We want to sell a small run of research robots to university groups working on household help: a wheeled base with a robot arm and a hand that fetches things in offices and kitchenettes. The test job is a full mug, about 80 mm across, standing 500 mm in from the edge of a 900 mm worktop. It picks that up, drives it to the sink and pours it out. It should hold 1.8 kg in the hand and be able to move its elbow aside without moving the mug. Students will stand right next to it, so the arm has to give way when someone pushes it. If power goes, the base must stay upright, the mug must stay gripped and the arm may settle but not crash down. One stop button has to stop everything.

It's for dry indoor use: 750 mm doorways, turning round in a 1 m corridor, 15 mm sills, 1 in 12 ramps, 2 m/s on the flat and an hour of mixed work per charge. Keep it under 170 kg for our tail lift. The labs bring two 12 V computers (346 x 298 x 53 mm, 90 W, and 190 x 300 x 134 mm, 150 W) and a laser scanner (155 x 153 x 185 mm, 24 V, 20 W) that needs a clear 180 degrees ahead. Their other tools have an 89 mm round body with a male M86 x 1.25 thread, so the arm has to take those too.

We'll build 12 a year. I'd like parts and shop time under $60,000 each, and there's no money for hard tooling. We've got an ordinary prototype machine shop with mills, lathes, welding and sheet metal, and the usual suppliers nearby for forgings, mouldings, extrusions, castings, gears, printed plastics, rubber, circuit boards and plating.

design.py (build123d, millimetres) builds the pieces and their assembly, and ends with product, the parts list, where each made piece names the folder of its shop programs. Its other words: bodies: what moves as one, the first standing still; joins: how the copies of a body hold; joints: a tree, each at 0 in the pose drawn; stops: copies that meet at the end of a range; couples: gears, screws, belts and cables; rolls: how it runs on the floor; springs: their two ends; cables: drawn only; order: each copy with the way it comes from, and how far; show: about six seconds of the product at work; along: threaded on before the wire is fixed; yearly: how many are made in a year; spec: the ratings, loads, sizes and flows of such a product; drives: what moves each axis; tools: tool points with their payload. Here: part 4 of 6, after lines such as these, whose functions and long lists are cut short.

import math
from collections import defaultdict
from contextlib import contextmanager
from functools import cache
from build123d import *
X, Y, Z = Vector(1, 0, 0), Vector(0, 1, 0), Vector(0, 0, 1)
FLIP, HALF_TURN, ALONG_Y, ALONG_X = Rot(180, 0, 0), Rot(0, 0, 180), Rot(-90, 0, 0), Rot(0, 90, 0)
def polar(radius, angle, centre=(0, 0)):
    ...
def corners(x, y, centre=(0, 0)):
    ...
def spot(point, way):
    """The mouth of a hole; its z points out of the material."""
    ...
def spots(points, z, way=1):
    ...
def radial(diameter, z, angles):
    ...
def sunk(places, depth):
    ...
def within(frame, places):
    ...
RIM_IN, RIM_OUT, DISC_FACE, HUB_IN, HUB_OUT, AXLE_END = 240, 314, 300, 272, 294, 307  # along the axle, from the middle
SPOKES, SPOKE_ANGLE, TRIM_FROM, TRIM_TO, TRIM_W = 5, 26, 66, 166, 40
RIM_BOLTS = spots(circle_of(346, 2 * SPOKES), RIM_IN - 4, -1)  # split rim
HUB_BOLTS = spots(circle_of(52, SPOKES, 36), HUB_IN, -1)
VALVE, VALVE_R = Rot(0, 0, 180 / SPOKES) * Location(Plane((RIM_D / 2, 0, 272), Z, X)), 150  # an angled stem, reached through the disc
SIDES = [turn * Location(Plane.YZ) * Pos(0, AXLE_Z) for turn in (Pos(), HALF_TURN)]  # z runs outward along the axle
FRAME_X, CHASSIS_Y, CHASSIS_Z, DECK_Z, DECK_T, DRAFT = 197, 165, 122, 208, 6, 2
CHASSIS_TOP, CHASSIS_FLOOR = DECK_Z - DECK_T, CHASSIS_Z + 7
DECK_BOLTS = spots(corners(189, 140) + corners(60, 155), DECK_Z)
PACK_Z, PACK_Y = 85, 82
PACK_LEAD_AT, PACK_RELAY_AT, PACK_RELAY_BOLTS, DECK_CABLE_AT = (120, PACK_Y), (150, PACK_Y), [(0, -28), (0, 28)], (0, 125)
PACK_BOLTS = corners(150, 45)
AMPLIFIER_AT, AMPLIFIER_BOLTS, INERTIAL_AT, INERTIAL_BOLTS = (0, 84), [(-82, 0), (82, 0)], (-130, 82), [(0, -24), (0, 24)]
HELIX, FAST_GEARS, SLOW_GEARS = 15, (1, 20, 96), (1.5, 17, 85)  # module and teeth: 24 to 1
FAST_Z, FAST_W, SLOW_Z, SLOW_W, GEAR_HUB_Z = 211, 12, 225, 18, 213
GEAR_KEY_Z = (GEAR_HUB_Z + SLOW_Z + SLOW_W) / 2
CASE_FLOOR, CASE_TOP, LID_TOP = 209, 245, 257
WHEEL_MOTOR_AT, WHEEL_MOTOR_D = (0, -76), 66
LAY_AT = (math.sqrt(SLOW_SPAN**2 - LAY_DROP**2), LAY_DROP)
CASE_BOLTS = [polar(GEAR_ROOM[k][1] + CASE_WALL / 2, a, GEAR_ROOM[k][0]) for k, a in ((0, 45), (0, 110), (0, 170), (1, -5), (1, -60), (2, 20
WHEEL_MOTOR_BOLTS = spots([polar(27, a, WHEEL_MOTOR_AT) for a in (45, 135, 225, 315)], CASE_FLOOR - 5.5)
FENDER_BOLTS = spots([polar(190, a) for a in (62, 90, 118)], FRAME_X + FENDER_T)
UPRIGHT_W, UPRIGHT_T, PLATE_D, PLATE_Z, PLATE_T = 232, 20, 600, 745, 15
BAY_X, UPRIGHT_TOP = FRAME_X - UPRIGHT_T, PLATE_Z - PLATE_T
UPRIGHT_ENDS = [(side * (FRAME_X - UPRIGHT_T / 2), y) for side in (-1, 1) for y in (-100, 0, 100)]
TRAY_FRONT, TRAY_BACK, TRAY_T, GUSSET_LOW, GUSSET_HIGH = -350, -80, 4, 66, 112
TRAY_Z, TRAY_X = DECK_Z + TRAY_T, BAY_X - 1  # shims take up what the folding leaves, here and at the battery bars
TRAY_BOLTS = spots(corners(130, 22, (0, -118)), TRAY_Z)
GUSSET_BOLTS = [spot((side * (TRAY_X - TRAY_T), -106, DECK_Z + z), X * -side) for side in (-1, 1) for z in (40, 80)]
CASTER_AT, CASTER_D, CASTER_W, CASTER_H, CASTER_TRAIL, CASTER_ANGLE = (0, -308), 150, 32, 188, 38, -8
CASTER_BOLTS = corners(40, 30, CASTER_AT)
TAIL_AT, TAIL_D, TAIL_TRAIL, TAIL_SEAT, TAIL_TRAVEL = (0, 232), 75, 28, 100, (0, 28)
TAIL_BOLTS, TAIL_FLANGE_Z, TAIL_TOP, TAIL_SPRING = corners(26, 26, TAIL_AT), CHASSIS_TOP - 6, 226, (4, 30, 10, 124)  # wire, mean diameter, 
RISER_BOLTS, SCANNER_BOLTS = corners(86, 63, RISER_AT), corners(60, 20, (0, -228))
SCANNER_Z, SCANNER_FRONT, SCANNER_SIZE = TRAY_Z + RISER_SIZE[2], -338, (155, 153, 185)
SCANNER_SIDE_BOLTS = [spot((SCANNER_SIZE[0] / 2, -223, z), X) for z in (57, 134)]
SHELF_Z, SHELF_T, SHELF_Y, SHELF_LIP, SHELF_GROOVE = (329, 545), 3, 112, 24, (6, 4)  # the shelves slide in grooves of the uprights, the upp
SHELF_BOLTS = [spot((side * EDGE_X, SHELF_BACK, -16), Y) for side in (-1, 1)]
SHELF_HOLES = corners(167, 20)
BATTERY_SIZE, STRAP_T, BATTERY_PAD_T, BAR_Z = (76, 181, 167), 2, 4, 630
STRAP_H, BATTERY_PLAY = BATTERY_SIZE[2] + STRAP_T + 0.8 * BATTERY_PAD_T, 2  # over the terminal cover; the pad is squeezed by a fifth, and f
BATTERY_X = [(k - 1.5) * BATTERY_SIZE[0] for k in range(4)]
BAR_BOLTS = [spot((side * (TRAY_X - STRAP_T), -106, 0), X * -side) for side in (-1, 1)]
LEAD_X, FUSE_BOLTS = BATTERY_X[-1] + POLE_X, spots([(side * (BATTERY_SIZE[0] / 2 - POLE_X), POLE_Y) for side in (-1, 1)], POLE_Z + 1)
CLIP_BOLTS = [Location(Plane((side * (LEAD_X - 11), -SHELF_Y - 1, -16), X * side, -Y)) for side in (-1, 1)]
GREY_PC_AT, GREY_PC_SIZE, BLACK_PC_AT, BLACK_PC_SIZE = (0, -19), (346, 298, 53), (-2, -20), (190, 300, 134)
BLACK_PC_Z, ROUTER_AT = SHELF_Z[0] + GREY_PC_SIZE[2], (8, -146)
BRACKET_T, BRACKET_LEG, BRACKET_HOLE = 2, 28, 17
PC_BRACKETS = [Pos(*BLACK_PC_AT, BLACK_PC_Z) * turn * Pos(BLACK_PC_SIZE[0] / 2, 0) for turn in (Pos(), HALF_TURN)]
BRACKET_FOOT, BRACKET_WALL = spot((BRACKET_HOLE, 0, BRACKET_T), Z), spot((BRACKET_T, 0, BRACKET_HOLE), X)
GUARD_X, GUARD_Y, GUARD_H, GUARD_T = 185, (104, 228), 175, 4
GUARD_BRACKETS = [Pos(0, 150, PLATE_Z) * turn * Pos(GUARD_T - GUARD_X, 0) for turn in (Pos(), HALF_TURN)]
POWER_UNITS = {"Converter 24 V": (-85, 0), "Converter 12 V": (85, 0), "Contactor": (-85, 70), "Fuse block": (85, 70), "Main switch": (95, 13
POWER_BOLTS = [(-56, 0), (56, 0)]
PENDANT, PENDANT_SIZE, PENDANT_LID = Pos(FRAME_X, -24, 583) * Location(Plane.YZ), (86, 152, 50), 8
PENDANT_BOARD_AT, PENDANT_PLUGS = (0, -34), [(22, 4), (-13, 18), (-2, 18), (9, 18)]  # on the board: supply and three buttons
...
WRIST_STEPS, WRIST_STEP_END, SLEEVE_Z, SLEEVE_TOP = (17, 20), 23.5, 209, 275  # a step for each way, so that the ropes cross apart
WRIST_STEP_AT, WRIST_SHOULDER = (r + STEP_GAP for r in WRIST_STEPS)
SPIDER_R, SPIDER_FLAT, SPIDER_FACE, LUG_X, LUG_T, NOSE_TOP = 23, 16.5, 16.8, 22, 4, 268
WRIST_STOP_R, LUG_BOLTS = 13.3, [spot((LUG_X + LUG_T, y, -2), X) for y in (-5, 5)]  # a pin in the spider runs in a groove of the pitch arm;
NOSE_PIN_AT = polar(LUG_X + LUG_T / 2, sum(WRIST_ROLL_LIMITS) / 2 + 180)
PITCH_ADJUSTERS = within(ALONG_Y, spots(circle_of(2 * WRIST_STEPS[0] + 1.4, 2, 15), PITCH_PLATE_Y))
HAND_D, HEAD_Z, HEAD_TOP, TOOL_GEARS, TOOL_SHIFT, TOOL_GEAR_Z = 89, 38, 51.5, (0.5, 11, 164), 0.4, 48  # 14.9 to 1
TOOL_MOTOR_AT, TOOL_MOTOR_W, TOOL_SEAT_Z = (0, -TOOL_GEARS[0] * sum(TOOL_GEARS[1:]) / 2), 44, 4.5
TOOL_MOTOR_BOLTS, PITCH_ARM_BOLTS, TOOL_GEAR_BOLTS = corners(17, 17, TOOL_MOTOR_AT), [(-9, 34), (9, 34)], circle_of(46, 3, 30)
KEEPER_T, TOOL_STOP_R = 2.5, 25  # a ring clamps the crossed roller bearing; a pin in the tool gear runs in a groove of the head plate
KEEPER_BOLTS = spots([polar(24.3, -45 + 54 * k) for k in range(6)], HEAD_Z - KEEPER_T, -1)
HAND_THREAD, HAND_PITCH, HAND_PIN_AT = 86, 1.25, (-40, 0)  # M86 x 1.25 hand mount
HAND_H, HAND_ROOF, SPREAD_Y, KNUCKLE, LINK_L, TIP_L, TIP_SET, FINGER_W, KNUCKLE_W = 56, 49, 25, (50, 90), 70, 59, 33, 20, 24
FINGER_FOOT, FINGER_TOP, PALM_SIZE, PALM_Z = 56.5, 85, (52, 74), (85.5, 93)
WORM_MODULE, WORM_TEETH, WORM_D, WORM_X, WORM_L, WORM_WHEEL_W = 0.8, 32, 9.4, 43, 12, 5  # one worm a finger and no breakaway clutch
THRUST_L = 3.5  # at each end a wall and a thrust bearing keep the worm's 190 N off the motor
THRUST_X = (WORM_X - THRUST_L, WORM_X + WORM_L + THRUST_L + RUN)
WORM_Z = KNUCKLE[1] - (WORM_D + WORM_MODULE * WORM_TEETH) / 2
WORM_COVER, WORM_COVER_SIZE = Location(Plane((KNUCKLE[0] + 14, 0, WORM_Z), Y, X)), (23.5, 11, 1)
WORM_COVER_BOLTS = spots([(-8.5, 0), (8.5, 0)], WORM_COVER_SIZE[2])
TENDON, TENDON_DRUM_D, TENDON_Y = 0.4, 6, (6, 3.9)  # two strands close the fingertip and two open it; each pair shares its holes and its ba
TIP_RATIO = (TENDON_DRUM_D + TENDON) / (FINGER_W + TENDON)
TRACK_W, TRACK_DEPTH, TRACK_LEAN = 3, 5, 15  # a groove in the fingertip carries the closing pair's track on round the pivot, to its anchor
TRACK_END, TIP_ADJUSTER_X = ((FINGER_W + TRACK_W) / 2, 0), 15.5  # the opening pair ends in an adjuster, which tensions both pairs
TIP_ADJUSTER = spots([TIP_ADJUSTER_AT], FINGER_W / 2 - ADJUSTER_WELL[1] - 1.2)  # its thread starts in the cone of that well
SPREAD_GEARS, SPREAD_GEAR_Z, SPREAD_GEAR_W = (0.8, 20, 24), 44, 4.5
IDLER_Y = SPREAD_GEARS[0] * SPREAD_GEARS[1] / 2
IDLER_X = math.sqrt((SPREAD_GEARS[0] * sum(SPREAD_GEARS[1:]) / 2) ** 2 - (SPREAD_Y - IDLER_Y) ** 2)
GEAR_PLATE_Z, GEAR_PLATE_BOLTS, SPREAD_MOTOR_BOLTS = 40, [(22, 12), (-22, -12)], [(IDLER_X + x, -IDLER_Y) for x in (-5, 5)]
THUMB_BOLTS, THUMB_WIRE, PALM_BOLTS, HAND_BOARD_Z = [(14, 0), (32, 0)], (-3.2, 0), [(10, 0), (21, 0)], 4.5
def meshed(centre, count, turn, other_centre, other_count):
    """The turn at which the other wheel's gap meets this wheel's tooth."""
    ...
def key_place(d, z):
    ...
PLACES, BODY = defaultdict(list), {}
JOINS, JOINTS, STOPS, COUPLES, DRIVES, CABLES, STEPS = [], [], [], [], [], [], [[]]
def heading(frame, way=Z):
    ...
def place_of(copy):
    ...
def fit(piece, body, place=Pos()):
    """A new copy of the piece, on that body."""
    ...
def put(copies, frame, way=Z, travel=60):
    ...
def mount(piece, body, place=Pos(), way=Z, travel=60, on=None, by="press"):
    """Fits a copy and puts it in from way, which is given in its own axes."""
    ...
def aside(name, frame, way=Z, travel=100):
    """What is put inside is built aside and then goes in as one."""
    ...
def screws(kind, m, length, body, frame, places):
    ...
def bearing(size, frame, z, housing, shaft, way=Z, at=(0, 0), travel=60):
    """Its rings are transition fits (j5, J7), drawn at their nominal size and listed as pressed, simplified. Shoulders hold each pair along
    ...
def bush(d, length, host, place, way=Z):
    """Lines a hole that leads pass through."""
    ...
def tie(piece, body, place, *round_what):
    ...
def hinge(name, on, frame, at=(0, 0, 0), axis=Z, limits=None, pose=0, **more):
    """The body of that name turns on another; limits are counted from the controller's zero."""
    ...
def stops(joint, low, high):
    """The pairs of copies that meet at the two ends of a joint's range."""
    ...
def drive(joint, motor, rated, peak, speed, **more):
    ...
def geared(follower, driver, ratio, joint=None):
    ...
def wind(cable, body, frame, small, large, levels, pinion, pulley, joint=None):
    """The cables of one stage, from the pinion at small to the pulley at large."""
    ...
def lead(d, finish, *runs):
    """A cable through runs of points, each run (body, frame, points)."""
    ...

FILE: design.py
def controller(name, housing, frame):
    mount("Lead bush", body := BODY[housing], frame * Pos(*PHASE_AT), -Z, on=housing, by="glue")
    with aside(name + " controller", frame, -Z):
        shell = mount("Controller shell", body, frame)
        for kind, z, half, face, way in (("Logic", LOGIC_Z, "header", LOGIC_Z, Z), ("Power", POWER_Z - BOARD_T, "socket", POWER_Z, -Z)):
            with aside(f"{name} {kind.lower()} board", frame, way, 60):
                board = mount(kind + " board", body, frame * Pos(0, 0, z), on=shell, by="glue")  # potted
                mount("Stacking " + half, body, frame * Pos(*STACK_AT, face), -way, 20, on=board, by="solder")
    mount("Controller spring", body, frame * Pos(0, 0, -CONTROLLER_H - 1), -Z)
    return mount("Controller cap", body, frame, -Z)


def wound_motor(name, kind, frame, stack_z, seat_z, housing, shaft, way):
    """Bonds the stator into the housing and the rotor and encoder magnet on the shaft, and puts the shaft in."""
    stator = mount(f"{kind} stator", BODY[housing], frame * Pos(0, 0, stack_z), way, on=housing, by="glue")
    with aside(name + " rotor", frame, way):
        put(shaft, frame)
        rotor = mount(f"{kind} rotor", name, frame * Pos(0, 0, stack_z), -Z, on=shaft, by="glue")
        mount("Encoder magnet", name, frame * Pos(0, 0, seat_z + 1), -Z, on=shaft, by="glue")
    hinge(name, BODY[housing], frame, (0, 0, stack_z))
    return [stator, rotor]


def large_motor(name, body, frame, half="Pinion half"):
    with aside(name, frame, -Z):
        housing, shaft, bell = mount("Motor housing", body, frame), fit("Motor shaft", name, frame), fit("Motor bell", body, frame)
        bearing("6901", frame, -8, housing, shaft, -Z)
        motor = wound_motor(name, "Large", frame, MOTOR_STACK_Z, MOTOR_SEAT_Z, housing, shaft, -Z)
        with aside(name + " bell", frame, -Z):
            put(bell, frame)
            bearing("688", frame, MOTOR_SEAT_Z + 4.5, bell, shaft)
            bush(BUSH_D, 4, bell, frame * radial(CONTROLLER_D + 0.4, MOTOR_SEAT_Z + BUS_Z, [0])[0])
        screws("Cap", 2.5, 10, body, frame, spots(BELL_BOLTS, -MOTOR_L - 5, -1))
        controller(name, bell, frame * Pos(0, 0, MOTOR_SEAT_Z))
        middle = frame * Pos(0, 0, PINION_Z + PINION_L)
        halves = [mount(half, name, middle * FLIP, -Z, on=shaft, by="glue"), mount(half, name, middle)]
        mount("Pinion nut", name, frame * Pos(0, 0, PINION_Z + 2 * PINION_L))
    return motor, halves


def reducer_pulley(piece, shaft, place, way, key, key_z, m, length):
    mount(key, BODY[shaft], place * key_place(12, key_z), Z, 8, on=shaft)
    pulley = mount(piece, BODY[shaft], place, way)  # slides on over the key; the set screw holds it
    screws("Set", m, length, BODY[shaft], place, radial(12 + 2 * length, key_z, [180]))
    return pulley


def capstan_half(piece, shaft, split):
    half = mount(piece, BODY[shaft], split, Z, 110)
    mount("Capstan nut", BODY[shaft], split * Pos(0, 0, CAPSTAN_HALF_L), Z, 90)
    return half


def adjusters(body, frame, places):
    for place in within(frame, places):
        mount("Rope adjuster", body, place * Pos(0, 0, ADJUSTER_OUT), Z, 16)


def first_stage(name, body, cage, pulley, piece, half, cable, height, span, screw, bolts):
    """A motor on its cage, and the cables from its split pinion to the reducer pulley."""
    mount(piece, body, cage, -X)
    motor, halves = large_motor(name, body, cage * Pos(0, 0, height) * FLIP, half)
    screws("Cap", 4, screw, body, cage, bolts)
    wind(cable, body, cage, (0, 0), (span, 0), [height - PINION_Z - (k + 0.5) * PINION_L for k in (0, 1)], halves, pulley)
    return motor


def keyed(key, d, shaft, z):
    place = place_of(shaft) * key_place(d, z)
    mount(key, BODY[shaft], place, on=shaft)


def wheel_drive(side, frame):
    wheel, lay, rotor = (f"{side} {part}" for part in ("wheel", "layshaft", "wheel motor"))
    lay_turn = meshed((0, 0), SLOW_GEARS[2], SPOKE_ANGLE, LAY_AT, SLOW_GEARS[1])
    hub, lay_at = frame * Rot(0, 0, SPOKE_ANGLE), frame * Pos(*LAY_AT) * Rot(0, 0, lay_turn)
    motor_at = frame * Pos(*WHEEL_MOTOR_AT) * Rot(0, 0, meshed(LAY_AT, FAST_GEARS[2], lay_turn, WHEEL_MOTOR_AT, FAST_GEARS[1]))
    with aside(side + " gearbox", frame, Z, 220):
        case, axle, layshaft = mount("Gearbox case", "base", frame), fit("Axle", wheel, hub), fit("Layshaft", lay, lay_at)
        motor = [fit("Wheel motor", "base", frame * Pos(*WHEEL_MOTOR_AT)), fit("Wheel motor shaft", rotor, motor_at)]
        put(motor, frame, -Z)
        screws("Cap", 5, 14, "base", frame, WHEEL_MOTOR_BOLTS)
        mount("Key 4x10", rotor, motor_at * key_place(11, FAST_Z + FAST_W / 2), Z, 8, on=motor[1])
        for shaft, at in ((axle, (0, 0)), (layshaft, LAY_AT)):
            bearing("6002", frame, CASE_FLOOR - 9, case, shaft, at=at)
        with aside(side + " gears", frame):
            put(axle, frame)
            keyed("Key 8x28", 28, axle, GEAR_KEY_Z)
            axle_gear = mount("Axle gear", wheel, hub, Z, 100)  # slides on over the key, between the collar and the spacer
            mount("Axle spacer", wheel, hub * Pos(0, 0, SLOW_Z + SLOW_W), Z, 80)
            with aside(lay, frame, Vector(*LAY_AT).normalized()):
                put(layshaft, frame)
                keyed("Key 6x10", 18, layshaft, FAST_Z + FAST_W / 2)
                lay_gear = mount("Lay gear", lay, lay_at, -Z, on=layshaft)
            put(pinion := fit("Motor pinion", rotor, motor_at), frame, (Vector(*WHEEL_MOTOR_AT) - Vector(*LAY_AT)).normalized())
        JOINS.append([pinion, motor[1], "glue"])  # retaining compound takes the teeth's thrust, the key their torque
        with aside(side + " lid", frame):
            lid = mount("Gearbox lid", "base", frame)  # packed with grease and closed on a liquid gasket, which are left out
            bearing("6205", frame, CASE_TOP, lid, axle, -Z)
            bearing("6002", frame, CASE_TOP, lid, layshaft, -Z, LAY_AT)
            mount("Lip seal", "base", frame * Pos(0, 0, 263), on=lid)
    screws("Cap", 6, 70, "base", frame, spots(CASE_BOLTS, LID_TOP))
    with aside(side + " fender", frame, Z, 150):
        mount("Fender", "base", frame, -Z, on=mount("Wheel shield", "base", frame), by="glue")
    screws("Button", 5, 12, "base", frame, FENDER_BOLTS)
    keyed("Key 6x16", 24, axle, (HUB_IN + HUB_OUT) / 2)
    with aside(wheel, frame, Z, 120):
        disc = mount("Wheel", wheel, hub)
        mount("Wheel hub", wheel, hub, -Z)
        screws("Flat", 6, 16, wheel, hub, HUB_BOLTS)
        mount("Tyre valve", wheel, hub * VALVE, -Z, 20, on=disc)
        for k in range(SPOKES):
            mount("Spoke trim", wheel, hub * Rot(0, 0, 360 * k / SPOKES) * Pos(0, 0, DISC_FACE - 3), on=disc, by="glue")
        mount("Tyre", wheel, hub, -Z, 120)
        mount("Rim ring", wheel, hub, -Z)
        screws("Button", 4, 12, wheel, hub, RIM_BOLTS)
    mount("Axle washer", wheel, hub * Pos(0, 0, HUB_OUT))
    mount("Axle nut", wheel, hub * Pos(0, 0, HUB_OUT + 3))
    for name, at, z in ((wheel, (0, 0), CASE_TOP), (lay, LAY_AT, SLOW_Z), (rotor, WHEEL_MOTOR_AT, FRAME_X)):
        hinge(name, "base", frame, (*at, z))
    geared(layshaft, axle_gear, -SLOW_GEARS[2] / SLOW_GEARS[1])
    geared(pinion, lay_gear, -FAST_GEARS[2] / FAST_GEARS[1])
    drive(wheel, motor, 1.9 * 24, 120, 1050, brake=True)


def bolt_down(piece, place, bolts):
    mount(piece, "base", place)
    screws("Cap", 4, 8, "base", place, spots(bolts, 3))


def build_chassis():
    here = Pos()
    chassis = mount("Chassis", "base")
    bolt_down("Inertial unit", Pos(*INERTIAL_AT, CHASSIS_FLOOR), INERTIAL_BOLTS)
    for turn in (here, HALF_TURN):
        bolt_down("Wheel amplifier", turn * Pos(*AMPLIFIER_AT, CHASSIS_FLOOR), AMPLIFIER_BOLTS)
        bolt_down("Pack relay", turn * Pos(*PACK_RELAY_AT, CHASSIS_FLOOR), PACK_RELAY_BOLTS)
        bush(13, 7, chassis, turn * Pos(*PACK_LEAD_AT, CHASSIS_Z))
        mount("Traction pack", "base", pack := turn * Pos(0, PACK_Y, PACK_Z), -Z)
        screws("Cap", 5, 20, "base", pack, spots(PACK_BOLTS, 24, -1))
    with aside("deck", here):
        bush(30, DECK_T, mount("Deck", "base"), Pos(*DECK_CABLE_AT, CHASSIS_TOP))
        uprights = [mount("Upright", "base", turn) for turn in (here, HALF_TURN)]
        bush(13, UPRIGHT_T, uprights[0], PENDANT * Pos(0, 0, -UPRIGHT_T))
        screws("Flat", 6, 20, "base", here, spots(UPRIGHT_ENDS, CHASSIS_TOP, -1))
    screws("Flat", 6, 16, "base", here, DECK_BOLTS)
    for side, frame in zip(("left", "right"), SIDES):
        wheel_drive(side, frame)
    for piece, at in POWER_UNITS.items():
        bolt_down(piece, Pos(*at, DECK_Z), POWER_BOLTS)
    with aside("tray", here, -Y, 300):
        mount("Tray", "base")
        with aside("caster", here, -Z):
            mount("Caster block", "base")
            swivel = Pos(*CASTER_AT) * Rot(0, 0, CASTER_ANGLE)
            wheel = swivel * Pos(CASTER_TRAIL, 0, CASTER_D / 2) * ALONG_Y
            put([fit("Caster plate", "base", Pos(*CASTER_AT)), fit("Caster fork", "caster", swivel), fit("Caster wheel", "caster wheel", wheel), fit("Caster tread", "caster wheel", wheel)], here, -Z)
            screws("Button", 8, 12, "base", here, spots(CASTER_BOLTS, CASTER_H - 3, -1))
        screws("Button", 8, 12, "base", here, spots(CASTER_BOLTS, TRAY_Z))
    screws("Button", 6, 10, "base", here, TRAY_BOLTS)
    put([fit("Tray shim", "base", place) for place in sunk(GUSSET_BOLTS, TRAY_T + BAY_X - TRAY_X)], here, -Y, 30)
    screws("Button", 5, 14, "base", here, GUSSET_BOLTS)
    hinge("caster", "base", swivel, (0, 0, CASTER_H - 15))
    hinge("caster wheel", "caster", wheel)
    swivel = Pos(*TAIL_AT) * Rot(0, 0, 90)
    wheel = swivel * Pos(TAIL_TRAIL, 0, TAIL_D / 2) * ALONG_Y
    plate, stem = fit("Tail plate", "base", Pos(*TAIL_AT)), fit("Tail stem", "tail stem", swivel)
    put([plate, stem, fit("Tail spring", "base", swivel * Pos(0, 0, TAIL_SEAT)), fit("Tail fork", "tail", swivel), fit("Tail wheel", "tail wheel", wheel)], here, -Z)
    screws("Flat", 6, 12, "base", here, spots(TAIL_BOLTS, DECK_Z))
    JOINTS.append({"name": "tail stem", "type": "slide", "on": "base", "moves": "tail stem", "at": [*TAIL_AT, CHASSIS_TOP], "axis": [0, 0, 1], "range": list(TAIL_TRAVEL)})
    stops("tail stem", (stem, plate), (stem, plate))
    hinge("tail", "tail stem", swivel, (0, 0, TAIL_SEAT - 10))
    hinge("tail wheel", "tail", wheel)
    with aside("scanner", here, Z, 150):
        mount("Scanner riser", "base")
        top, back = SCANNER_Z + SCANNER_SIZE[2], SCANNER_FRONT + SCANNER_SIZE[1]
        parts = [("body", Pos(0, 0, SCANNER_Z)), ("window", Pos(0, back - 75, SCANNER_Z)), ("plugs", Pos(0, back - 22, top - 30)), ("lamps", Pos(0, SCANNER_FRONT + 12, top - 16))]
        put([fit("Scanner " + part, "base", place) for part, place in parts], here)
        put([fit("Scanner washer", "base", place) for place in spots(SCANNER_BOLTS, SCANNER_Z - 10, -1)], here, -Z)
        screws("Cap", 6, 20, "base", here, spots(SCANNER_BOLTS, SCANNER_Z - 11.6, -1))
        put([fit("Scanner washer", "base", place) for place in within(Pos(0, 0, SCANNER_Z), SCANNER_SIDE_BOLTS)], here, X)
        screws("Cap", 6, 12, "base", Pos(0, 0, SCANNER_Z), sunk(SCANNER_SIDE_BOLTS, -1.6))
    screws("Button", 6, 16, "base", here, spots(RISER_BOLTS, DECK_Z, -1))
    mount("Top plate", "base")
    screws("Flat", 6, 25, "base", here, spots(UPRIGHT_ENDS, PLATE_Z))


def panel_switch(piece, place, panel):
    mount(piece, "base", place)
    mount("Panel nut", "base", place * Pos(0, 0, -panel - 3), -Z)


def build_pendant():
    face = PENDANT * Pos(0, 0, PENDANT_SIZE[2])
    with aside("pendant", PENDANT):
        box = mount("Pendant box", "base", PENDANT)
        for piece, at in {"Stop button": STOP_AT, **BUTTONS}.items():
            panel_switch(piece, face * Pos(*at), PENDANT_LID)
        for colour, row in LAMPS.items():
            put(pipes := [fit(colour + " light pipe", "base", face * Pos(*at)) for at in row], face)
            JOINS.extend([pipe, box, "press"] for pipe in pipes)
        mount("Pendant socket", "base", PENDANT * PENDANT_SOCKET)
        screws("Button", 3, 6, "base", PENDANT, PENDANT_SIDE_BOLTS)
        put([fit("Board spacer", "base", face * Pos(*at, -PENDANT_LID - 5)) for at in PENDANT_BOARD_BOLTS], face, -Z)
        mount("Pendant board", "base", face * Pos(*PENDANT_BOARD_AT, under := -PENDANT_LID - 5 - BOARD_T), -Z)
        screws("Cap", 2.5, 10, "base", face, spots(PENDANT_BOARD_BOLTS, under, -1))
    screws("Cap", 4, 30, "base", PENDANT, spots(PENDANT_BOLTS, -UPRIGHT_T, -1))
    tie("Pendant tie", "base", Pos(0, 0, PENDANT_TIE_Z), box)


def build_bay():
    here = Pos()
    low, high = (Pos(0, 0, z) for z in SHELF_Z)
    with aside("batteries", here, -Y, 300):
        mount("Upper shelf", "base", shelf := high * HALF_TURN)
        for x in BATTERY_X:
            mount("Battery", "base", high * Pos(x, 0))
        mount("Battery fuse", "base", high)
        screws("Button", 5, 8, "base", high, FUSE_BOLTS)
        mount("Terminal cover", "base", high)
        with aside("strap", here, Z, 200):
            strap = mount("Battery strap", "base", high)
            mount("Battery pad", "base", high * Pos(0, 0, STRAP_H - BATTERY_PAD_T), -Z, 200, on=strap, by="glue")
            for turn in (here, HALF_TURN):
                mount("Strap foam", "base", high * turn * Location(Plane((2 * (BATTERY_SIZE[0] + BATTERY_PLAY), 0, 100), Y, -X)), Z, 20, on=strap, by="glue")
        screws("Button", 4, 10, "base", high, spots(SHELF_HOLES, STRAP_T))
        put([fit("Strap nut", "base", high * Pos(*at, -SHELF_T - 3.2)) for at in SHELF_HOLES], here, -Z, 30)
    screws("Button", 5, 12, "base", shelf, SHELF_BOLTS)
    for place in within(shelf, CLIP_BOLTS):
        mount("Lead clip", "base", place)
    screws("Button", 4, 6, "base", shelf, CLIP_BOLTS)
    with aside("computers", here, Y, 350):
        mount("Lower shelf", "base", low)
        mount("Grey computer", "base", low)
        screws("Button", 4, 10, "base", low, spots(corners(130, 80), -SHELF_T, -1))
        computer = mount("Black computer", "base", Pos(*BLACK_PC_AT, BLACK_PC_Z))
        for place in PC_BRACKETS:
            mount("Bracket", "base", place)
            screws("Button", 4, 8, "base", place, [BRACKET_FOOT, BRACKET_WALL])
    screws("Button", 5, 12, "base", low, SHELF_BOLTS)
    mount("Router", "base", Pos(*ROUTER_AT, BLACK_PC_Z + BLACK_PC_SIZE[2]), on=computer, by="glue")  # held by hook and loop tape
    for turn in (here, HALF_TURN):
        with aside("battery bar", bar := turn * Pos(0, 0, BAR_Z), -Y):
            rail = mount("Battery bar", "base", bar)
            for x in BATTERY_X:
                mount("Battery foam", "base", bar * Pos(x, -BATTERY_SIZE[1] / 2 - BATTERY_PLAY) * ALONG_Y, on=rail, by="glue")
        put([fit("Tray shim", "base", place) for place in within(bar, sunk(BAR_BOLTS, STRAP_T + BAY_X - TRAY_X))], bar, -Y, 30)
        screws("Button", 5, 12, "base", bar, BAR_BOLTS)
    with aside("guard", here, Z, 200):
        mount("Guard", "base", Pos(0, 0, PLATE_Z))
        for place in GUARD_BRACKETS:
            mount("Bracket", "base", place, X)
            screws("Button", 4, 10, "base", place, [BRACKET_WALL])
            mount("Guard nut", "base", place * BRACKET_WALL * Pos(0, 0, -BRACKET_T - GUARD_T - 3.2), -Z)
    screws("Button", 4, 12, "base", here, [place * BRACKET_FOOT for place in GUARD_BRACKETS])


def crossing(name, frame, side):
    """The shoulder differential's ropes, which leave an input's step for the output's where the two steps meet."""
    for big, small, (user, way) in zip(INPUT_STEPS, ROLL_STEPS, CROSSINGS):
        if user != side:
            continue
        r, y = big + CROSSING_CABLE / 2 + 0.25, small + CROSSING_CABLE / 2 + 0.2
        on_input = [(side * way * r * math.sin(math.radians(a)), side * y, r * math.cos(math.radians(a))) for a in (60, 45, 30, 15)]
        on_output = [(*polar(y, 90 * side + way * a), r + STEP_GAP) for a in (20, 40, 60, 80)]
        lead(CROSSING_CABLE, "steel", (name, frame, on_input[:1]), ("pitch", frame, on_input[1:] + [(0, side * y, r)] + on_output[:3]), ("arm roll", frame, on_output[3:]))


def build_turret():
    sides = [(name, TURRET * turn * ALONG_Y, CARRIER * turn * ALONG_Y) for name, turn in (("near", Pos()), ("far", HALF_TURN))]
    trunnions = [fit("Trunnion", "pitch", frame) for _, _, frame in sides]
    inputs = [fit("Input pulley", name + " input", frame) for name, _, frame in sides]
    capstans = [fit("Shoulder capstan", name + " capstan", frame * Pos(*SHOULDER_REDUCER_AT)) for name, frame, _ in sides]
    motors = []
    mount("Platform", "yaw", TURRET)
    for turn in (Pos(), HALF_TURN):
        mount("Pad post", "yaw", TURRET * turn * Pos(*PAD_AT))
        screws("Flat", 6, 25, "yaw", TURRET * turn, spots([PAD_AT], PLATFORM_Z - PLATFORM_T, -1))
    spindle = mount("Yaw spindle", "yaw", SPINDLE, -Z)
    screws("Cap", 5, 20, "yaw", TURRET, spots(SPINDLE_BOLTS, PLATFORM_Z))
    with aside("shoulder", TURRET):
        carrier = mount("Carrier", "pitch", CARRIER)
        elbow_motor, _ = large_motor("elbow motor", "pitch", CARRIER * ELBOW_MOTOR)
        screws("Cap", 4, 40, "pitch", CARRIER * ELBOW_MOTOR, spots(MOTOR_BOLTS, 32))
        ends = screws("Cap", 4, 8, "pitch", CARRIER, ROLL_STOPS)
        with aside("roll pulley", CARRIER):
            pulley = mount("Roll pulley", "arm roll", UPPER)
            lug, = screws("Cap", 4, 8, "arm roll", UPPER, [ROLL_LUG])
            bearing("50x65", CARRIER, NOSE_Z[0], pulley, carrier, -Z)
            bearing("50x65", CARRIER, NOSE_Z[1] - 7, pulley, carrier)
        mount("Nose nut", "pitch", CARRIER * Pos(0, 0, NOSE_Z[1]))
        mount("Rope duct", "pitch", CARRIER, Z, 100, on=carrier, by="glue")
        for k, (name, frame, axis) in enumerate(sides):
            put(trunnions[k], axis)
            JOINS.append([trunnions[k], carrier, "press"])
            with aside(name + " input", axis):
                put(inputs[k], axis)
                mount("Step ring", name + " input", axis, -Z)
                screws("Cap", 4, 10, name + " input", axis, spots(STEP_RING_BOLTS, INPUT_WEB_Y[1]))
                bearing("30x42", axis, INPUT_Y[0], inputs[k], trunnions[k], -Z)
                bearing("30x42", axis, INPUT_Y[1] - 7, inputs[k], trunnions[k])
            mount("Trunnion shim", "pitch", axis * Pos(0, 0, INPUT_Y[1]))
        for k, (name, frame, axis) in enumerate(sides):
            x, y = SHOULDER_REDUCER_AT
            with aside(name + " side", frame, Z, 200):
                plate = mount("Side plate", "yaw", frame)
                for size, z, shaft, at in (("30x42", SLOT_Y, trunnions[k], (0, 0)), ("6901", SHOULDER_BEARING_Y, capstans[k], (x, y)), ("6700", SLOT_Y, capstans[1 - k], (-x, y))):
                    bearing(size, frame, z, plate, shaft, -Z, at)
                bush(22, SIDE_T, plate, frame * Pos(*SIDE_CABLE_AT, SLOT_Y))
                put(capstans[k], frame, -Z)
                half = capstan_half("Shoulder capstan half", capstans[k], frame * Pos(x, y, SHOULDER_SPLIT_Y) * FLIP)
                reducer = reducer_pulley("Shoulder reducer pulley", capstans[k], frame * Pos(x, y, SHOULDER_REDUCER_Z), Z, "Key 4x20", (SHOULDER_RECESS + REDUCER_W) / 2, 6, 10)
                motors.append(first_stage(name + " motor", "yaw", frame * SHOULDER_CAGE, reducer, "Motor cage", "Shoulder pinion half", "First stage cable", CAGE_H, REDUCER_SPAN, 40, spots(WIDE_BOLTS, -CAGE_GRIP, -1)))
            wind("Shoulder cable", "yaw", frame, (x, y), (0, 0), (SHOULDER_SPLIT_Y + 1.2, SHOULDER_SPLIT_Y - 1.2), (capstans[k], half), inputs[k], "pitch" if k == 0 else None)
            hinge(name + " capstan", "yaw", frame, (x, y, SLOT_Y))
            hinge(name + " input", "pitch", axis, (0, 0, 50))
            crossing(name + " input", CARRIER, 1 - 2 * k)
            COUPLES.append({"follows": name + " input", "drive": "arm roll", "ratio": -ROLL_RATIO, "cable": True})
    screws("Flat", 6, 25, "yaw", TURRET, [turn * p for turn in (Pos(), HALF_TURN) for p in spots(SIDE_BOLTS, PLATFORM_Z - PLATFORM_T, -1)])
    hinge("pitch", "yaw", TURRET, axis=Y, limits=(-PITCH_LIMIT, PITCH_LIMIT), pose=PITCH)
    hinge("arm roll", "pitch", CARRIER, (0, 0, 72), limits=(-ROLL_LIMIT, ROLL_LIMIT), pose=ROLL)
    stops("arm roll", *((lug, end) for end in ends))
    fast, slow = SHOULDER_CABLES
    torque = 2 * 1.25 * (SHOULDER_REDUCER_D + fast) / (SHOULDER_PINION_D + fast) * (2 * INPUT_DRUM_R + slow) / (SHOULDER_CAPSTAN_D + slow)
    drive("pitch", motors[0], torque, 160, 43, **{"with": "arm roll"})
    drive("arm roll", motors[1], torque * ROLL_RATIO, 95, 115, **{"with": "pitch"})
    drive("elbow", elbow_motor, 1.25 * 17.9, 29, 115)
    return spindle

def build_arm_base():
    mount("Adapter plate", "base", BASE)
    with aside("arm base", BASE):
        floor, capstan = mount("Base floor", "base", BASE), fit("Yaw capstan", "yaw capstan", axis := BASE * Pos(*YAW_REDUCER_AT))
        bearing("6900", axis, BASE_T - 6, floor, capstan)
        with aside("yaw capstan", BASE):
            put(capstan, axis)
            reducer = reducer_pulley("Reducer pulley", capstan, axis * Pos(0, 0, YAW_REDUCER_Z), -Z, "Key 4x16", REDUCER_W / 2, 4, 8)
            half = capstan_half("Capstan half", capstan, axis * Pos(0, 0, YAW_SPLIT_Z))
        motor = first_stage("yaw motor", "base", BASE * YAW_CAGE, reducer, "Yaw cage", "Pinion half", "Yaw first cable", YAW_CAGE_H, YAW_SPAN, 50, spots(MOTOR_BOLTS, -6, -1))
        put([fit("Board spacer", "base", BASE * Pos(*SAFETY_AT) * Pos(*at, BASE_T)) for at in SAFETY_BOLTS], BASE)
        mount("Safety board", "base", board := BASE * Pos(*SAFETY_AT, BASE_T + 5))
        screws("Cap", 3, 12, "base", board, spots(SAFETY_BOLTS, BOARD_T))
        mount("Arm computer", "base", computer := BASE * Pos(*ARM_PC_AT, BASE_T))
        screws("Cap", 3, 12, "base", computer, spots(ARM_PC_BOLTS, 3))
        with aside("yaw bearing", BASE, Z, 160):
            top, housing = mount("Base top", "base", BASE), mount("Yaw housing", "base", BASE, -Z)
            screws("Flat", 5, 16, "base", BASE, spots(HOUSING_BOLTS, BASE_H))
            put([fit("Base post", "base", BASE * Pos(*at)) for at in POSTS], BASE, -Z)
            screws("Flat", 5, 20, "base", BASE, spots(POSTS, BASE_H))
            ends = [mount("Stop post", "base", BASE * Pos(*at, BASE_H - BASE_T) * FLIP) for at in YAW_STOPS]
            screws("Flat", 6, 20, "base", BASE, spots(YAW_STOPS, BASE_H))
            bearing("6900", axis, BASE_H - BASE_T, top, capstan, -Z)
            mount("Access plug", "base", BASE * Pos(*ACCESS_AT, BASE_H), on=top)
            with aside("turret", BASE):
                spindle = build_turret()
                bearing("80x100", BASE, BASE_H - 10, housing, spindle, -Z)
            bearing("80x100", BASE, SPINDLE_Z[0] + 2, housing, spindle, -Z)
            with aside("yaw pulley", SPINDLE, -Z):
                pulley = mount("Yaw pulley", "yaw", SPINDLE)
                post = mount("Stop post", "yaw", foot := SPINDLE * Pos(STOP_R, 0, SPINDLE_Z[0]))
                screws("Flat", 6, 20, "yaw", SPINDLE, spots([(STOP_R, 0)], SPINDLE_Z[0] - 8, -1))
                pad = mount("Stop sleeve", "yaw", foot * Pos(0, 0, STOP_POST_L - STOP_SLEEVE_L), on=post, by="glue")
            screws("Cap", 5, 20, "yaw", SPINDLE, spots(SPINDLE_BOLTS, SPINDLE_Z[0] - 8, -1))
        screws("Flat", 5, 20, "base", BASE, spots(POSTS, 0, -1))
        wind("Yaw cable", "base", BASE, YAW_REDUCER_AT, (0, 0), (YAW_SPLIT_Z - 1.5, YAW_SPLIT_Z + 1.5), (capstan, half), pulley)
        with aside("connector plate", BASE, X):
            mount("Base rear", "base", BASE)
            for place in PLUGS:
                mount("Plug", "base", BASE * Location(Plane(place.position, Y, X)))
            panel_switch("Black button", BASE * BASE_SWITCH, BASE_T)
        screws("Flat", 4, 20, "base", BASE, REAR_BOLTS)
    put([fit("Foot washer", "base", BASE * place) for place in spots(FOOT_BOLTS, -ADAPTER_T - PLATE_T, -1)], BASE, -Z)
    screws("Button", 10, 40, "base", BASE, spots(FOOT_BOLTS, -ADAPTER_T - PLATE_T - 2, -1))
    hinge("yaw", "base", BASE, (0, 0, 124), limits=(-YAW_LIMIT, YAW_LIMIT), pose=YAW)
    stops("yaw", *((pad, end) for end in ends))
    hinge("yaw capstan", "base", axis, (0, 0, 75))
    drive("yaw", motor, 1.25 * 42, 77, 43)


def close_covers():
    with aside("base cover", BASE, -X, 380):
        mount("Base cover", "base", BASE)
        for latch in within(BASE, LATCHES):
            mount("Latch", "base", latch)
            screws("Button", 3, 6, "base", latch, LATCH_BOLTS)
            for place in within(latch, sunk(LATCH_BOLTS, 1.5 + COVER_T + 2.4)):
                mount("Latch nut", "base", place, -Z, 10)
    screws("Cap", 3, 6, "base", BASE, sunk(LATCHES, -1.5))
    for turn in (Pos(), HALF_TURN):
        mount("Cheek cover", "yaw", TURRET * turn, Y, 100)
    for turn in (Pos(), HALF_TURN):
        mount("Turret cover", "yaw", TURRET * turn, X, 160)
        screws("Button", 3, 10, "yaw", TURRET * turn, TURRET_COVER_BOLTS)
        mount("Arm pad", "yaw", TURRET * turn * Pos(*PAD_AT, PAD_Z), Z, 20)


def build_upper_arm():
    flange = mount("Arm flange", "arm roll", UPPER)
    screws("Cap", 3, 14, "arm roll", UPPER, spots(FLANGE_BOLTS, TUBE_Z[0] - 3))
    tube = mount("Upper tube", "arm roll", UPPER, on=flange, by="glue")
    screws("Button", 3, 6, "arm roll", UPPER, TUBE_ROOT_BOLTS)
    stops("pitch", (tube, "Arm pad-2"), (tube, "Arm pad-1"))
    with aside("cable guide", UPPER, Z, 230):
        guide = mount("Cable guide", "arm roll", UPPER, on=tube, by="glue")
        for at in EYELETS:
            mount("Rope eyelet", "arm roll", UPPER * Pos(*at, GUIDE_Z), -Z, on=guide, by="glue")
    axis, idler = ELBOW * ALONG_Y, UPPER * Pos(IDLER_AT[0], 0, IDLER_AT[1]) * ALONG_Y
    with aside("elbow", UPPER):
        housing = mount("Elbow housing", "arm roll", UPPER, on=tube, by="glue")
        pulleys = [mount("Idler pulley", body, idler * turn, Y, 120) for body, turn in (("idler", HALF_TURN), ("loose idler", FLIP))]
        shaft = mount("Idler shaft", "idler", idler, Z, 90, on=pulleys[0], by="glue")
        with aside("yoke", ELBOW):
            yoke, outputs = mount("Yoke", "elbow", ELBOW), []
            for turn in (Pos(), FLIP):
                outputs.append(mount("Elbow pulley", "elbow", axis * turn))
                screws("Flat", 4, 16, "elbow", axis * turn, spots(ELBOW_PULLEY_BOLTS, FORK_Y - 1))
            bush(14, 6, mount("Forearm flange", "elbow", FORE), FORE * Pos(0, 0, YOKE_TOP))
            screws("Cap", 4, 12, "elbow", FORE, spots(YOKE_BOLTS, YOKE_TOP + 6))
        axle = mount("Elbow axle", "elbow", axis, Z, 90)
        screws("Set", 6, 10, "elbow", ELBOW, [AXLE_SCREW * Pos(0, 0, 12.5 + 10)])
        pins = [mount("Stop pin 4x10", "arm roll", place, Z, 16, on=housing) for place in within(UPPER, sunk(ELBOW_STOPS, 10.5))]
        span = polar(IDLER_SPAN, -IDLER_ANGLE)
        wind("Elbow cable", "arm roll", UPPER * Pos(ELBOW_OFFSET, 0, UPPER_ARM) * ALONG_Y, span, (0, 0), [side * y for side in (1, -1) for y in ELBOW_STRANDS],
             *([wheels[k // 2] for k in range(4)] for wheels in (pulleys, outputs)))
        for turn, cover in zip((Pos(), FLIP), within(UPPER, ELBOW_COVERS)):
            bearing("6805", axis * turn, FORK_Y, housing, axle)
            mount("Idler spacer", "idler", idler * turn * Pos(0, 0, IDLER_END + 0.05))
            bearing("688", idler * turn, FORK_OUT - 5, housing, shaft)
            mount("Elbow cover", "arm roll", cover)
            screws("Flat", 3, 10, "arm roll", cover, ELBOW_COVER_BOLTS)
    screws("Button", 3, 6, "arm roll", UPPER, TUBE_END_BOLTS)
    hinge("elbow", "arm roll", axis, limits=BEND_LIMITS, pose=BEND)
    stops("elbow", *zip(outputs, pins))
    for body in ("idler", "loose idler"):
        hinge(body, "arm roll", idler)
    pinion, r = (PINION_D + LONG_CABLE) / 2 + 0.05, (IDLER_D + LONG_CABLE) / 2 + 0.05
    for side, eyelet in zip((1, -1), EYELETS):  # the long ropes twist by less than half a turn as the upper arm rolls, and stay 3 mm apart
        start, eye = Vector(1 + side * 0.6, side * pinion, ELBOW_MOTOR.position.Z), Vector(*polar(math.hypot(*eyelet), EYELET_ANGLE + ROLL + 90 * (1 - side)), GUIDE_Z)
        wrap = [(IDLER_AT[0] + side * r * math.cos(math.radians(a)), side * 6, IDLER_AT[1] + r * math.sin(math.radians(a))) for a in (0, 15, 30, 45)]
        span = [tuple(Vector(*eyelet, GUIDE_Z + 8) * (1 - t) + Vector(wrap[0]) * t) for t in (0.1, 0.9)]
        lead(LONG_CABLE, "steel", ("elbow motor", CARRIER, [tuple(start)]), ("pitch", CARRIER, [tuple(start + (eye - start) * t) for t in (0.1, 0.4)]),
             ("arm roll", UPPER, [(*eyelet, GUIDE_Z - 2), (*eyelet, GUIDE_Z + 8)] + span + wrap[:3]), (BODY[pulleys[side < 0]], UPPER, wrap[3:]))
    COUPLES.append({"follows": "elbow motor", "drive": "idler", "ratio": (IDLER_D + LONG_CABLE) / (PINION_D + LONG_CABLE), "cable": True})


def build_wrist():
    names, seat_top = ("outer", "inner"), BLOCK_Z[1]
    with aside("wrist", FORE):
        housing, rear = mount("Motor block", "elbow", FORE), fit("Controller housing", "elbow", FORE)
        frames = [FORE * Pos(*at) for at in WRIST_MOTORS]
        shafts = [fit("Wrist motor shaft", name + " wrist motor", frame) for name, frame in zip(names, frames)]
        motors, halves = [], []
        for frame, shaft in zip(frames, shafts):
            bearing("688", frame, 148, housing, shaft, -Z)
            motors.append(wound_motor(BODY[shaft], "Wrist", frame, WRIST_STACK_Z, WRIST_SEAT_Z, housing, shaft, -Z))
        for at in BLOCK_PINS:
            mount("Block pin", "elbow", FORE * Pos(*at, BLOCK_Z[0] - 4), -Z, on=housing)
        with aside("controller housing", FORE, -Z):
            put(rear, FORE)
            for frame, shaft in zip(frames, shafts):
                bearing("688", frame, WRIST_SEAT_Z + 4.5, rear, shaft)
        screws("Cap", 4, 30, "elbow", FORE, spots(WRIST_POSTS, BLOCK_Z[0] - 22, -1))
        for frame, shaft in zip(frames, shafts):
            bush(BUSH_D, 4, controller(BODY[shaft], rear, frame * Pos(0, 0, WRIST_SEAT_Z)), frame * Pos(0, 0, WRIST_SEAT_Z - CUP_DEPTH), -Z)
            halves.append(mount("Wrist pinion half", BODY[shaft], frame * Pos(0, 0, WRIST_PINION_Z)))
            mount("Wrist pinion nut", BODY[shaft], frame * Pos(0, 0, WRIST_PINION_Z + WRIST_PINION_L))
        turned_in = FORE * Rot(0, 0, WRIST_ROLL - WRIST_PITCH)  # with the wrist straight, the shaft's notch faces the hollow trunnion
        inner, sleeve = fit("Inner shaft", "inner input", turned_in), fit("Wrist sleeve", "outer input", FORE)
        reducers = [fit("Wrist reducer", name + " reducer", FORE * Pos(*at)) for name, at in zip(names, WRIST_REDUCERS)]
        bearing("6802", FORE, seat_top - 5, housing, inner)
        for reducer, at in zip(reducers, WRIST_REDUCERS):
            bearing("694", FORE, seat_top - 4, housing, reducer, at=at)
            put(reducer, FORE)
        with aside("wrist drum", FORE):
            drum = mount("Wrist drum", "inner input", turned_in)
            adjusters("inner input", turned_in, DRUM_ADJUSTERS)
        put([fit("Wrist post", "elbow", FORE * Pos(*at, seat_top)) for at in WRIST_POSTS], FORE)
        with aside("wrist nose", FORE):
            nose = mount("Wrist nose", "elbow", FORE)
            bearing("30x42", FORE, 245, nose, sleeve, -Z)
            pin = mount("Stop pin 3x8", "elbow", FORE * Pos(*NOSE_PIN_AT, NOSE_TOP - 5.5), on=nose)
            put(sleeve, FORE, -Z, 80)
            adjusters("outer input", FORE, SLEEVE_ADJUSTERS)
            bearing("6802", FORE, SLEEVE_Z, sleeve, inner, -Z)
            bearing("6802", FORE, SLEEVE_TOP - 5, sleeve, inner)
            mount("Sleeve pulley", "outer input", FORE, on=sleeve, by="glue")
            for reducer, at in zip(reducers, WRIST_REDUCERS):
                bearing("694", FORE, WRIST_NOSE_Z, nose, reducer, -Z, at)
        screws("Cap", 4, 90, "elbow", FORE, spots(WRIST_POSTS, WRIST_NOSE_Z + 8))
        with aside("spider", FORE, Z, 200):
            put(inner, FORE)
            mount("Top pulley", "inner input", FORE, on=inner, by="glue")
            spider = fit("Spider", "wrist roll", SPIDER * ALONG_Y)
            bearing("6802", SPIDER, SPIDER_FLAT - 5, spider, inner, -Z, travel=200)
            put(spider, FORE, -Z, 200)
            bearing("6802", SPIDER, -SPIDER_FLAT, spider, inner, -Z, travel=200)
            mount("Spider spacer", "inner input", FORE * Pos(0, 0, SLEEVE_TOP), -Z, 200)
            mount("Stop pin 4x10", "wrist roll", SPIDER * ALONG_Y * Pos(WRIST_STOP_R, 0, SPIDER_FACE - 6.7), on=spider)
            lug = mount("Roll lug", "wrist roll", SPIDER, X)
            screws("Flat", 3, 10, "wrist roll", SPIDER, LUG_BOLTS)
        screws("Set", 4, 10, "inner input", turned_in, radial(15 + 2 * (10 - DIMPLE), DRUM_SCREW_Z, [270]))
        for k, (name, pulley, z) in enumerate(zip(names, (sleeve, drum), (SLEEVE_ROPE_Z, DRUM_ROPE_Z))):
            wind("Wrist first cable", "elbow", FORE, WRIST_MOTORS[k], WRIST_REDUCERS[k], [WRIST_PINION_Z + dz for dz in (-2.6, -2, 2, 2.6)], [shafts[k]] * 2 + [halves[k]] * 2, reducers[k])
            wind("Wrist second cable", "elbow", FORE, WRIST_REDUCERS[k], (0, 0), [z + dz for dz in (-1.5, -0.6, 0.6, 1.5)], reducers[k], pulley, "wrist roll" if k == 0 else None)
            hinge(name + " reducer", "elbow", FORE, (*WRIST_REDUCERS[k], 195))
            hinge(name + " input", "wrist roll", FORE, (0, 0, 245))
            COUPLES.append({"follows": name + " input", "drive": "wrist pitch", "ratio": 1 - 2 * k, "cable": True})
        for turn in (Pos(), HALF_TURN):
            shell = mount("Forearm shell", "elbow", FORE * turn, X)
            screws("Button", 3, 6, "elbow", FORE * turn, sum(SHELL_BOLTS, []))
    screws("Button", 3, 6, "elbow", FORE, COUPLING_BOLTS)
    put(tape := fit("Forearm tape", "elbow", FORE * Rot(0, 0, 150)), FORE, -X)
    JOINS.append([tape, shell, "glue"])
    with aside("wrist guard", FORE, -X):
        guard = mount("Wrist guard", "elbow", FORE)
        mount("Guard foam", "elbow", FORE * Pos(-56, 0, 217) * ALONG_Y, Z, 80, on=guard, by="glue")
    for z in GUARD_TIE_Z:
        tie("Guard tie", "elbow", FORE * Pos(0, 0, z), guard, "Forearm shell-1")
    hinge("wrist roll", "elbow", FORE, (0, 0, FOREARM), limits=WRIST_ROLL_LIMITS, pose=WRIST_ROLL)
    stops("wrist roll", (lug, pin), (lug, pin))
    torque = 2 * 0.3 * 9.67
    drive("wrist roll", motors[0], torque, 11.6, 143, **{"with": "wrist pitch"})
    drive("wrist pitch", motors[1], torque, 11.6, 143, **{"with": "wrist roll"})
    return spider


def build_head(spider):
    at = HEAD * Pos(*TOOL_MOTOR_AT)
    turn = meshed((0, 0), TOOL_GEARS[2], TOOL_ROLL, TOOL_MOTOR_AT, TOOL_GEARS[1])
    shaft, plate = fit("Tool motor shaft", "tool motor", at), fit("Tool plate", "tool roll", TOOL)
    with aside("pitch arm", HEAD, Y):
        bearing("6800", HEAD * ALONG_Y, WRIST_STEP_AT, arm := mount("Pitch arm", "wrist pitch", HEAD), spider, -Z)
        adjusters("wrist pitch", HEAD, PITCH_ADJUSTERS)
    with aside("tool motor", HEAD, -Y):
        housing = mount("Tool motor housing", "wrist pitch", HEAD)
        bush(5.5, 4, housing, HEAD * spot((0, -25.5, 0), Y))
        bearing("6800", HEAD * ALONG_Y, -20.5, housing, spider)
        bearing("688", at, TOOL_SEAT_Z + 4.5, housing, shaft)
        motor = wound_motor("tool motor", "Tool", at, 19, TOOL_SEAT_Z, housing, shaft, Z)
        pinion = mount("Tool pinion", "tool motor", at * Rot(0, 0, turn), on=shaft, by="glue")
        controller("tool motor", housing, at * Pos(0, 0, TOOL_SEAT_Z))
        bush(BUSH_D, 4, housing, at * radial(CONTROLLER_D + 0.4, TOOL_SEAT_Z + BUS_Z, [0])[0])
    with aside("head plate", HEAD):
        head = mount("Head plate", "wrist pitch", HEAD)
        bearing("25x41", HEAD, HEAD_Z, head, plate, -Z)
        bearing("688", at, HEAD_Z, head, shaft, -Z)
        mount("Bearing keeper", "wrist pitch", HEAD, -Z)
        screws("Flat", 2.5, 6, "wrist pitch", HEAD, KEEPER_BOLTS)
    screws("Cap", 3, 12, "wrist pitch", HEAD, spots(TOOL_MOTOR_BOLTS, HEAD_Z + 6))
    screws("Cap", 4, 12, "wrist pitch", HEAD, spots(PITCH_ARM_BOLTS, HEAD_Z + 5))
    with aside("tool plate", TOOL):
        put(plate, TOOL)
        mount("Lock ring", "tool roll", TOOL, -Z)
        gear = mount("Tool gear", "tool roll", TOOL, -Z)
        screws("Flat", 4, 12, "tool roll", TOOL, spots(TOOL_GEAR_BOLTS, TOOL_FACE))
        pin = mount("Stop pin 3x8", "tool roll", TOOL * Pos(0, TOOL_STOP_R, TOOL_GEAR_Z - 2.6), -Z, on=gear)
    STEPS[-1].append({"put": [fit("Tool nut", "tool roll", TOOL * Pos(0, 0, HEAD_Z - 4))], "path": [heading(HEAD, -Z * 5), heading(HEAD, X * 70)]})
    for name, up in (("outer", -1), ("inner", 1)):  # each input's two ropes cross to the output pulley, each on a step of its own
        for way, r in ((up, WRIST_STEPS[0] + 0.7), (-up, WRIST_STEPS[1] + 0.7)):
            on_input = [(way * r * math.sin(math.radians(a)), r * math.cos(math.radians(a)), up * (r + 0.2 + a / 75)) for a in (75, 50, 25)]
            on_output = [(-way * r * math.sin(math.radians(a)), r + 0.2 + a / 60, up * r * math.cos(math.radians(a))) for a in (20, 40, 60)]
            lead(WRIST_CABLES[2], "steel", (name + " input", SPIDER, on_input[:1]), ("wrist roll", SPIDER, on_input[1:] + [(0, r, up * r)] + on_output[:2]), ("wrist pitch", SPIDER, on_output[2:]))
    hinge("wrist pitch", "wrist roll", SPIDER, axis=Y, limits=(-WRIST_PITCH_LIMIT, WRIST_PITCH_LIMIT), pose=WRIST_PITCH)
    stops("wrist pitch", *[(arm, "Stop pin 4x10-3")] * 2)
    hinge("tool roll", "wrist pitch", HEAD, (0, 0, HEAD_Z + 4), limits=(-TOOL_ROLL_LIMIT, TOOL_ROLL_LIMIT), pose=TOOL_ROLL)
    stops("tool roll", (pin, head), (pin, head))
    geared(pinion, gear, -TOOL_GEARS[2] / TOOL_GEARS[1])
    drive("tool roll", motor, 0.15 * 14.9, 2.7, 143)


def build_finger(name, body, frame):
    link = frame * Pos(KNUCKLE[0], 0, KNUCKLE[1]) * Rot(0, -GRASP, 0)
    tip = link * Pos(LINK_L, 0, 0) * Rot(0, -TIP_SET - GRASP * TIP_RATIO, 0)
    axis = frame * Location(Plane((KNUCKLE[0] - 14, 0, WORM_Z), Z, X))
    tooth = math.radians((GRASP + 90) % (360 / WORM_TEETH)) * WORM_MODULE * WORM_TEETH / 2  # the lowest tooth, from below the knuckle
    worm_at = axis * Pos(0, 0, WORM_X - KNUCKLE[0] + 14) * Rot(0, 0, -360 * (KNUCKLE[0] + tooth - WORM_X) / (math.pi * WORM_MODULE))
    base = mount("Finger base", body, frame)
    thrusts = [axis * Pos(0, 0, x - KNUCKLE[0] + 14) * turn for x, turn in zip(THRUST_X, (Pos(), FLIP))]
    put(races := [fit("Thrust race", body, at) for at in thrusts], frame)
    put(washers := [fit("Thrust washer", name + " worm", at * Pos(0, 0, THRUST_L - 1)) for at in thrusts], frame)
    put(worm := fit("Worm", name + " worm", worm_at), frame)
    put(motor := [fit("Finger motor", body, axis), fit("Finger motor shaft", name + " worm", axis)], frame, -X, 90)
    JOINS.extend([[race, base, "glue"] for race in races] + [[washer, motor[1], "press"] for washer in washers] + [[worm, motor[1], "glue"]])
    bearing("683", axis, 24, base, motor[1])
    mount("Worm cover", body, frame * WORM_COVER)
    screws("Cap", 2, 4, body, frame * WORM_COVER, WORM_COVER_BOLTS)
    screws("Set", 3, 4, body, frame, [spot((26, KNUCKLE_W / 2, WORM_Z), Y)])
    with aside(name, frame):
        inner = mount("Finger link", name, link)
        wheel = mount("Worm wheel", name, link * ALONG_Y, on=inner, by="glue")
        mount("Wheel pin", name, link * ALONG_Y * Pos(7.5, 0, -6.5), -Z, on=inner)
        end = mount("Fingertip", name + " tip", tip, X)
        mount("Tip pin", name + " tip", tip * ALONG_Y * Pos(0, 0, -FINGER_W / 2), on=end)
        adjusters(name + " tip", tip, TIP_ADJUSTER)
        mount("Finger pad", name + " tip", tip * Pos(36, 0, FINGER_W / 2), on=end, by="glue")
    mount("Knuckle pin", body, frame * Pos(KNUCKLE[0], 0, KNUCKLE[1]) * ALONG_Y, on=base)
    hinge(name, body, link, axis=-Y, limits=(0, 140), pose=GRASP)
    hinge(name + " tip", name, tip, axis=-Y)
    hinge(name + " worm", body, axis)
    geared(worm, wheel, -WORM_TEETH)
    small, large = (TENDON_DRUM_D + TENDON) / 2 + 0.05, (FINGER_W + TENDON) / 2 + 0.05
    lean, back = math.degrees(math.asin((small + large) / LINK_L)), 2 * math.degrees(math.atan((FINGER_W / 2 - 6) / (TIP_L - 6)))
    closing = [polar(large, 30), polar(large, 18), (TRACK_END[0], -TRACK_W / 2)]
    opening = [polar(large, 270 + back - 20 * k) for k in (3, 2, 1, 0)]
    opening.append(polar(TIP_ADJUSTER_X - opening[-1][0], back, opening[-1]))
    for way, level, wrap in zip((1, -1), TENDON_Y, (closing, opening)):  # crossed tendons from the fixed knuckle pin to the fingertip's anchors
        leave, meet = polar(small, -way * (90 - lean)), polar(large, way * (90 + lean), (LINK_L, 0))
        for y in (level - TENDON / 2, level + TENDON / 2):
            lead(TENDON, "steel", (name, link, [(leave[0], y, leave[1]), ((leave[0] + meet[0]) / 2, y, (leave[1] + meet[1]) / 2)]),
                 (name + " tip", link, [(meet[0], y, meet[1])]), (name + " tip", tip, [(x, y, z) for x, z in wrap]))
    COUPLES.append({"follows": name + " tip", "drive": name, "ratio": TIP_RATIO, "cable": True})
    drive(name, motor, 1.8, 2.4, 140)


def build_hand():
    body, (_, small, large) = "tool roll", SPREAD_GEARS
    axes = [(0, SPREAD_Y), (IDLER_X, IDLER_Y), (IDLER_X, -IDLER_Y), (0, -SPREAD_Y)]
    turns = [0]
    for (a, za), (b, zb) in zip(chain := list(zip(axes, (large, small, small, large))), chain[1:]):
        turns.append(meshed(a, za, turns[-1], b, zb))
    wheels = [HAND * Pos(*at) * Rot(0, 0, turn) for at, turn in zip(axes, turns)]
    with aside("hand", HAND):
        housing = mount("Hand housing", body, HAND)
        mount("Hand pin", body, HAND * Pos(*HAND_PIN_AT, -2), -Z, on=housing)
        with aside("thumb base", HAND):
            build_finger("thumb", body, thumb := HAND * HALF_TURN * Pos(0, 0, HAND_H - FINGER_FOOT))
        screws("Cap", 3, 10, body, HAND * HALF_TURN, spots(THUMB_BOLTS, HAND_ROOF, -1))
        gears = []
        for name, finger, k in (("spread", "upper finger", 0), ("counter spread", "lower finger", 3)):
            frame = HAND * Pos(*axes[k])
            shaft = fit("Spread shaft", name, frame)
            bearing("6800", frame, HAND_H - 5, housing, shaft)
            with aside(name, HAND):
                build_finger(finger, name, frame)
                put(shaft, frame, -Z)
                JOINS.append([shaft, f"Finger base-{len(PLACES['Finger base'])}", "glue"])
            gears.append(mount("Spread gear", name, wheels[k], -Z, on=shaft, by="glue"))
            hinge(name, body, frame, (0, 0, HAND_H), limits=(0, 180) if k == 0 else None)
        with aside("spread drive", HAND, -Z):
            mount("Gear plate", body, HAND)
            at = HAND * Pos(*axes[2], GEAR_PLATE_Z)
            put(motor := [fit("Spread motor", body, at), fit("Spread motor shaft", "spread motor", at)], at, -Z)
            screws("Flat", 2, 6, body, HAND, spots(SPREAD_MOTOR_BOLTS, GEAR_PLATE_Z + 3))
            pinion, idler = mount("Spread pinion", "spread motor", wheels[2], on=motor[1], by="glue"), mount("Spread idler", "spread idler", wheels[1])
        put([fit("Hand spacer", body, HAND * Pos(*at, HAND_BOARD_Z + BOARD_T)) for at in GEAR_PLATE_BOLTS], HAND, -Z)
        mount("Hand board", body, HAND * Pos(0, 0, HAND_BOARD_Z), -Z)
        screws("Cap", 3, 50, body, HAND, spots(GEAR_PLATE_BOLTS, HAND_BOARD_Z, -1))
        with aside("palm", HAND, Z, 12):
            palm = mount("Palm", body, HAND)
            for k in (0, 3):
                mount("Palm pin", body, HAND * Pos(*axes[k], PALM_Z[1] - 12), on=palm)
        screws("Flat", 3, 12, body, HAND * HALF_TURN, spots(PALM_BOLTS, PALM_Z[1]))
        mount("Palm pad", body, HAND * Pos(0, 0, PALM_Z[1]), Z, 12, on=palm, by="glue")
    hinge("spread idler", body, wheels[1], (0, 0, SPREAD_GEAR_Z + 2))
    hinge("spread motor", body, wheels[2], (0, 0, GEAR_PLATE_Z))
    geared(idler, gears[0], -large / small)
    geared(pinion, idler, -1)
    geared(gears[1], pinion, -small / large)
    drive("spread", motor, 0.3 * large / small * 0.95, 0.6, 360)


build_chassis()
build_pendant()
build_arm_base()
close_covers()
build_bay()
build_upper_arm()
build_head(build_wrist())
build_hand()


# ---------------------------------------------------------------- electrics

BLACK_LEAD, GREY_LEAD, RED_LEAD = "#101012 rubber", "#7c8288 rubber", "#a01818 rubber"


def fixed(d, finish, points, frame=Pos()):
    lead(d, finish, ("base", frame, points))
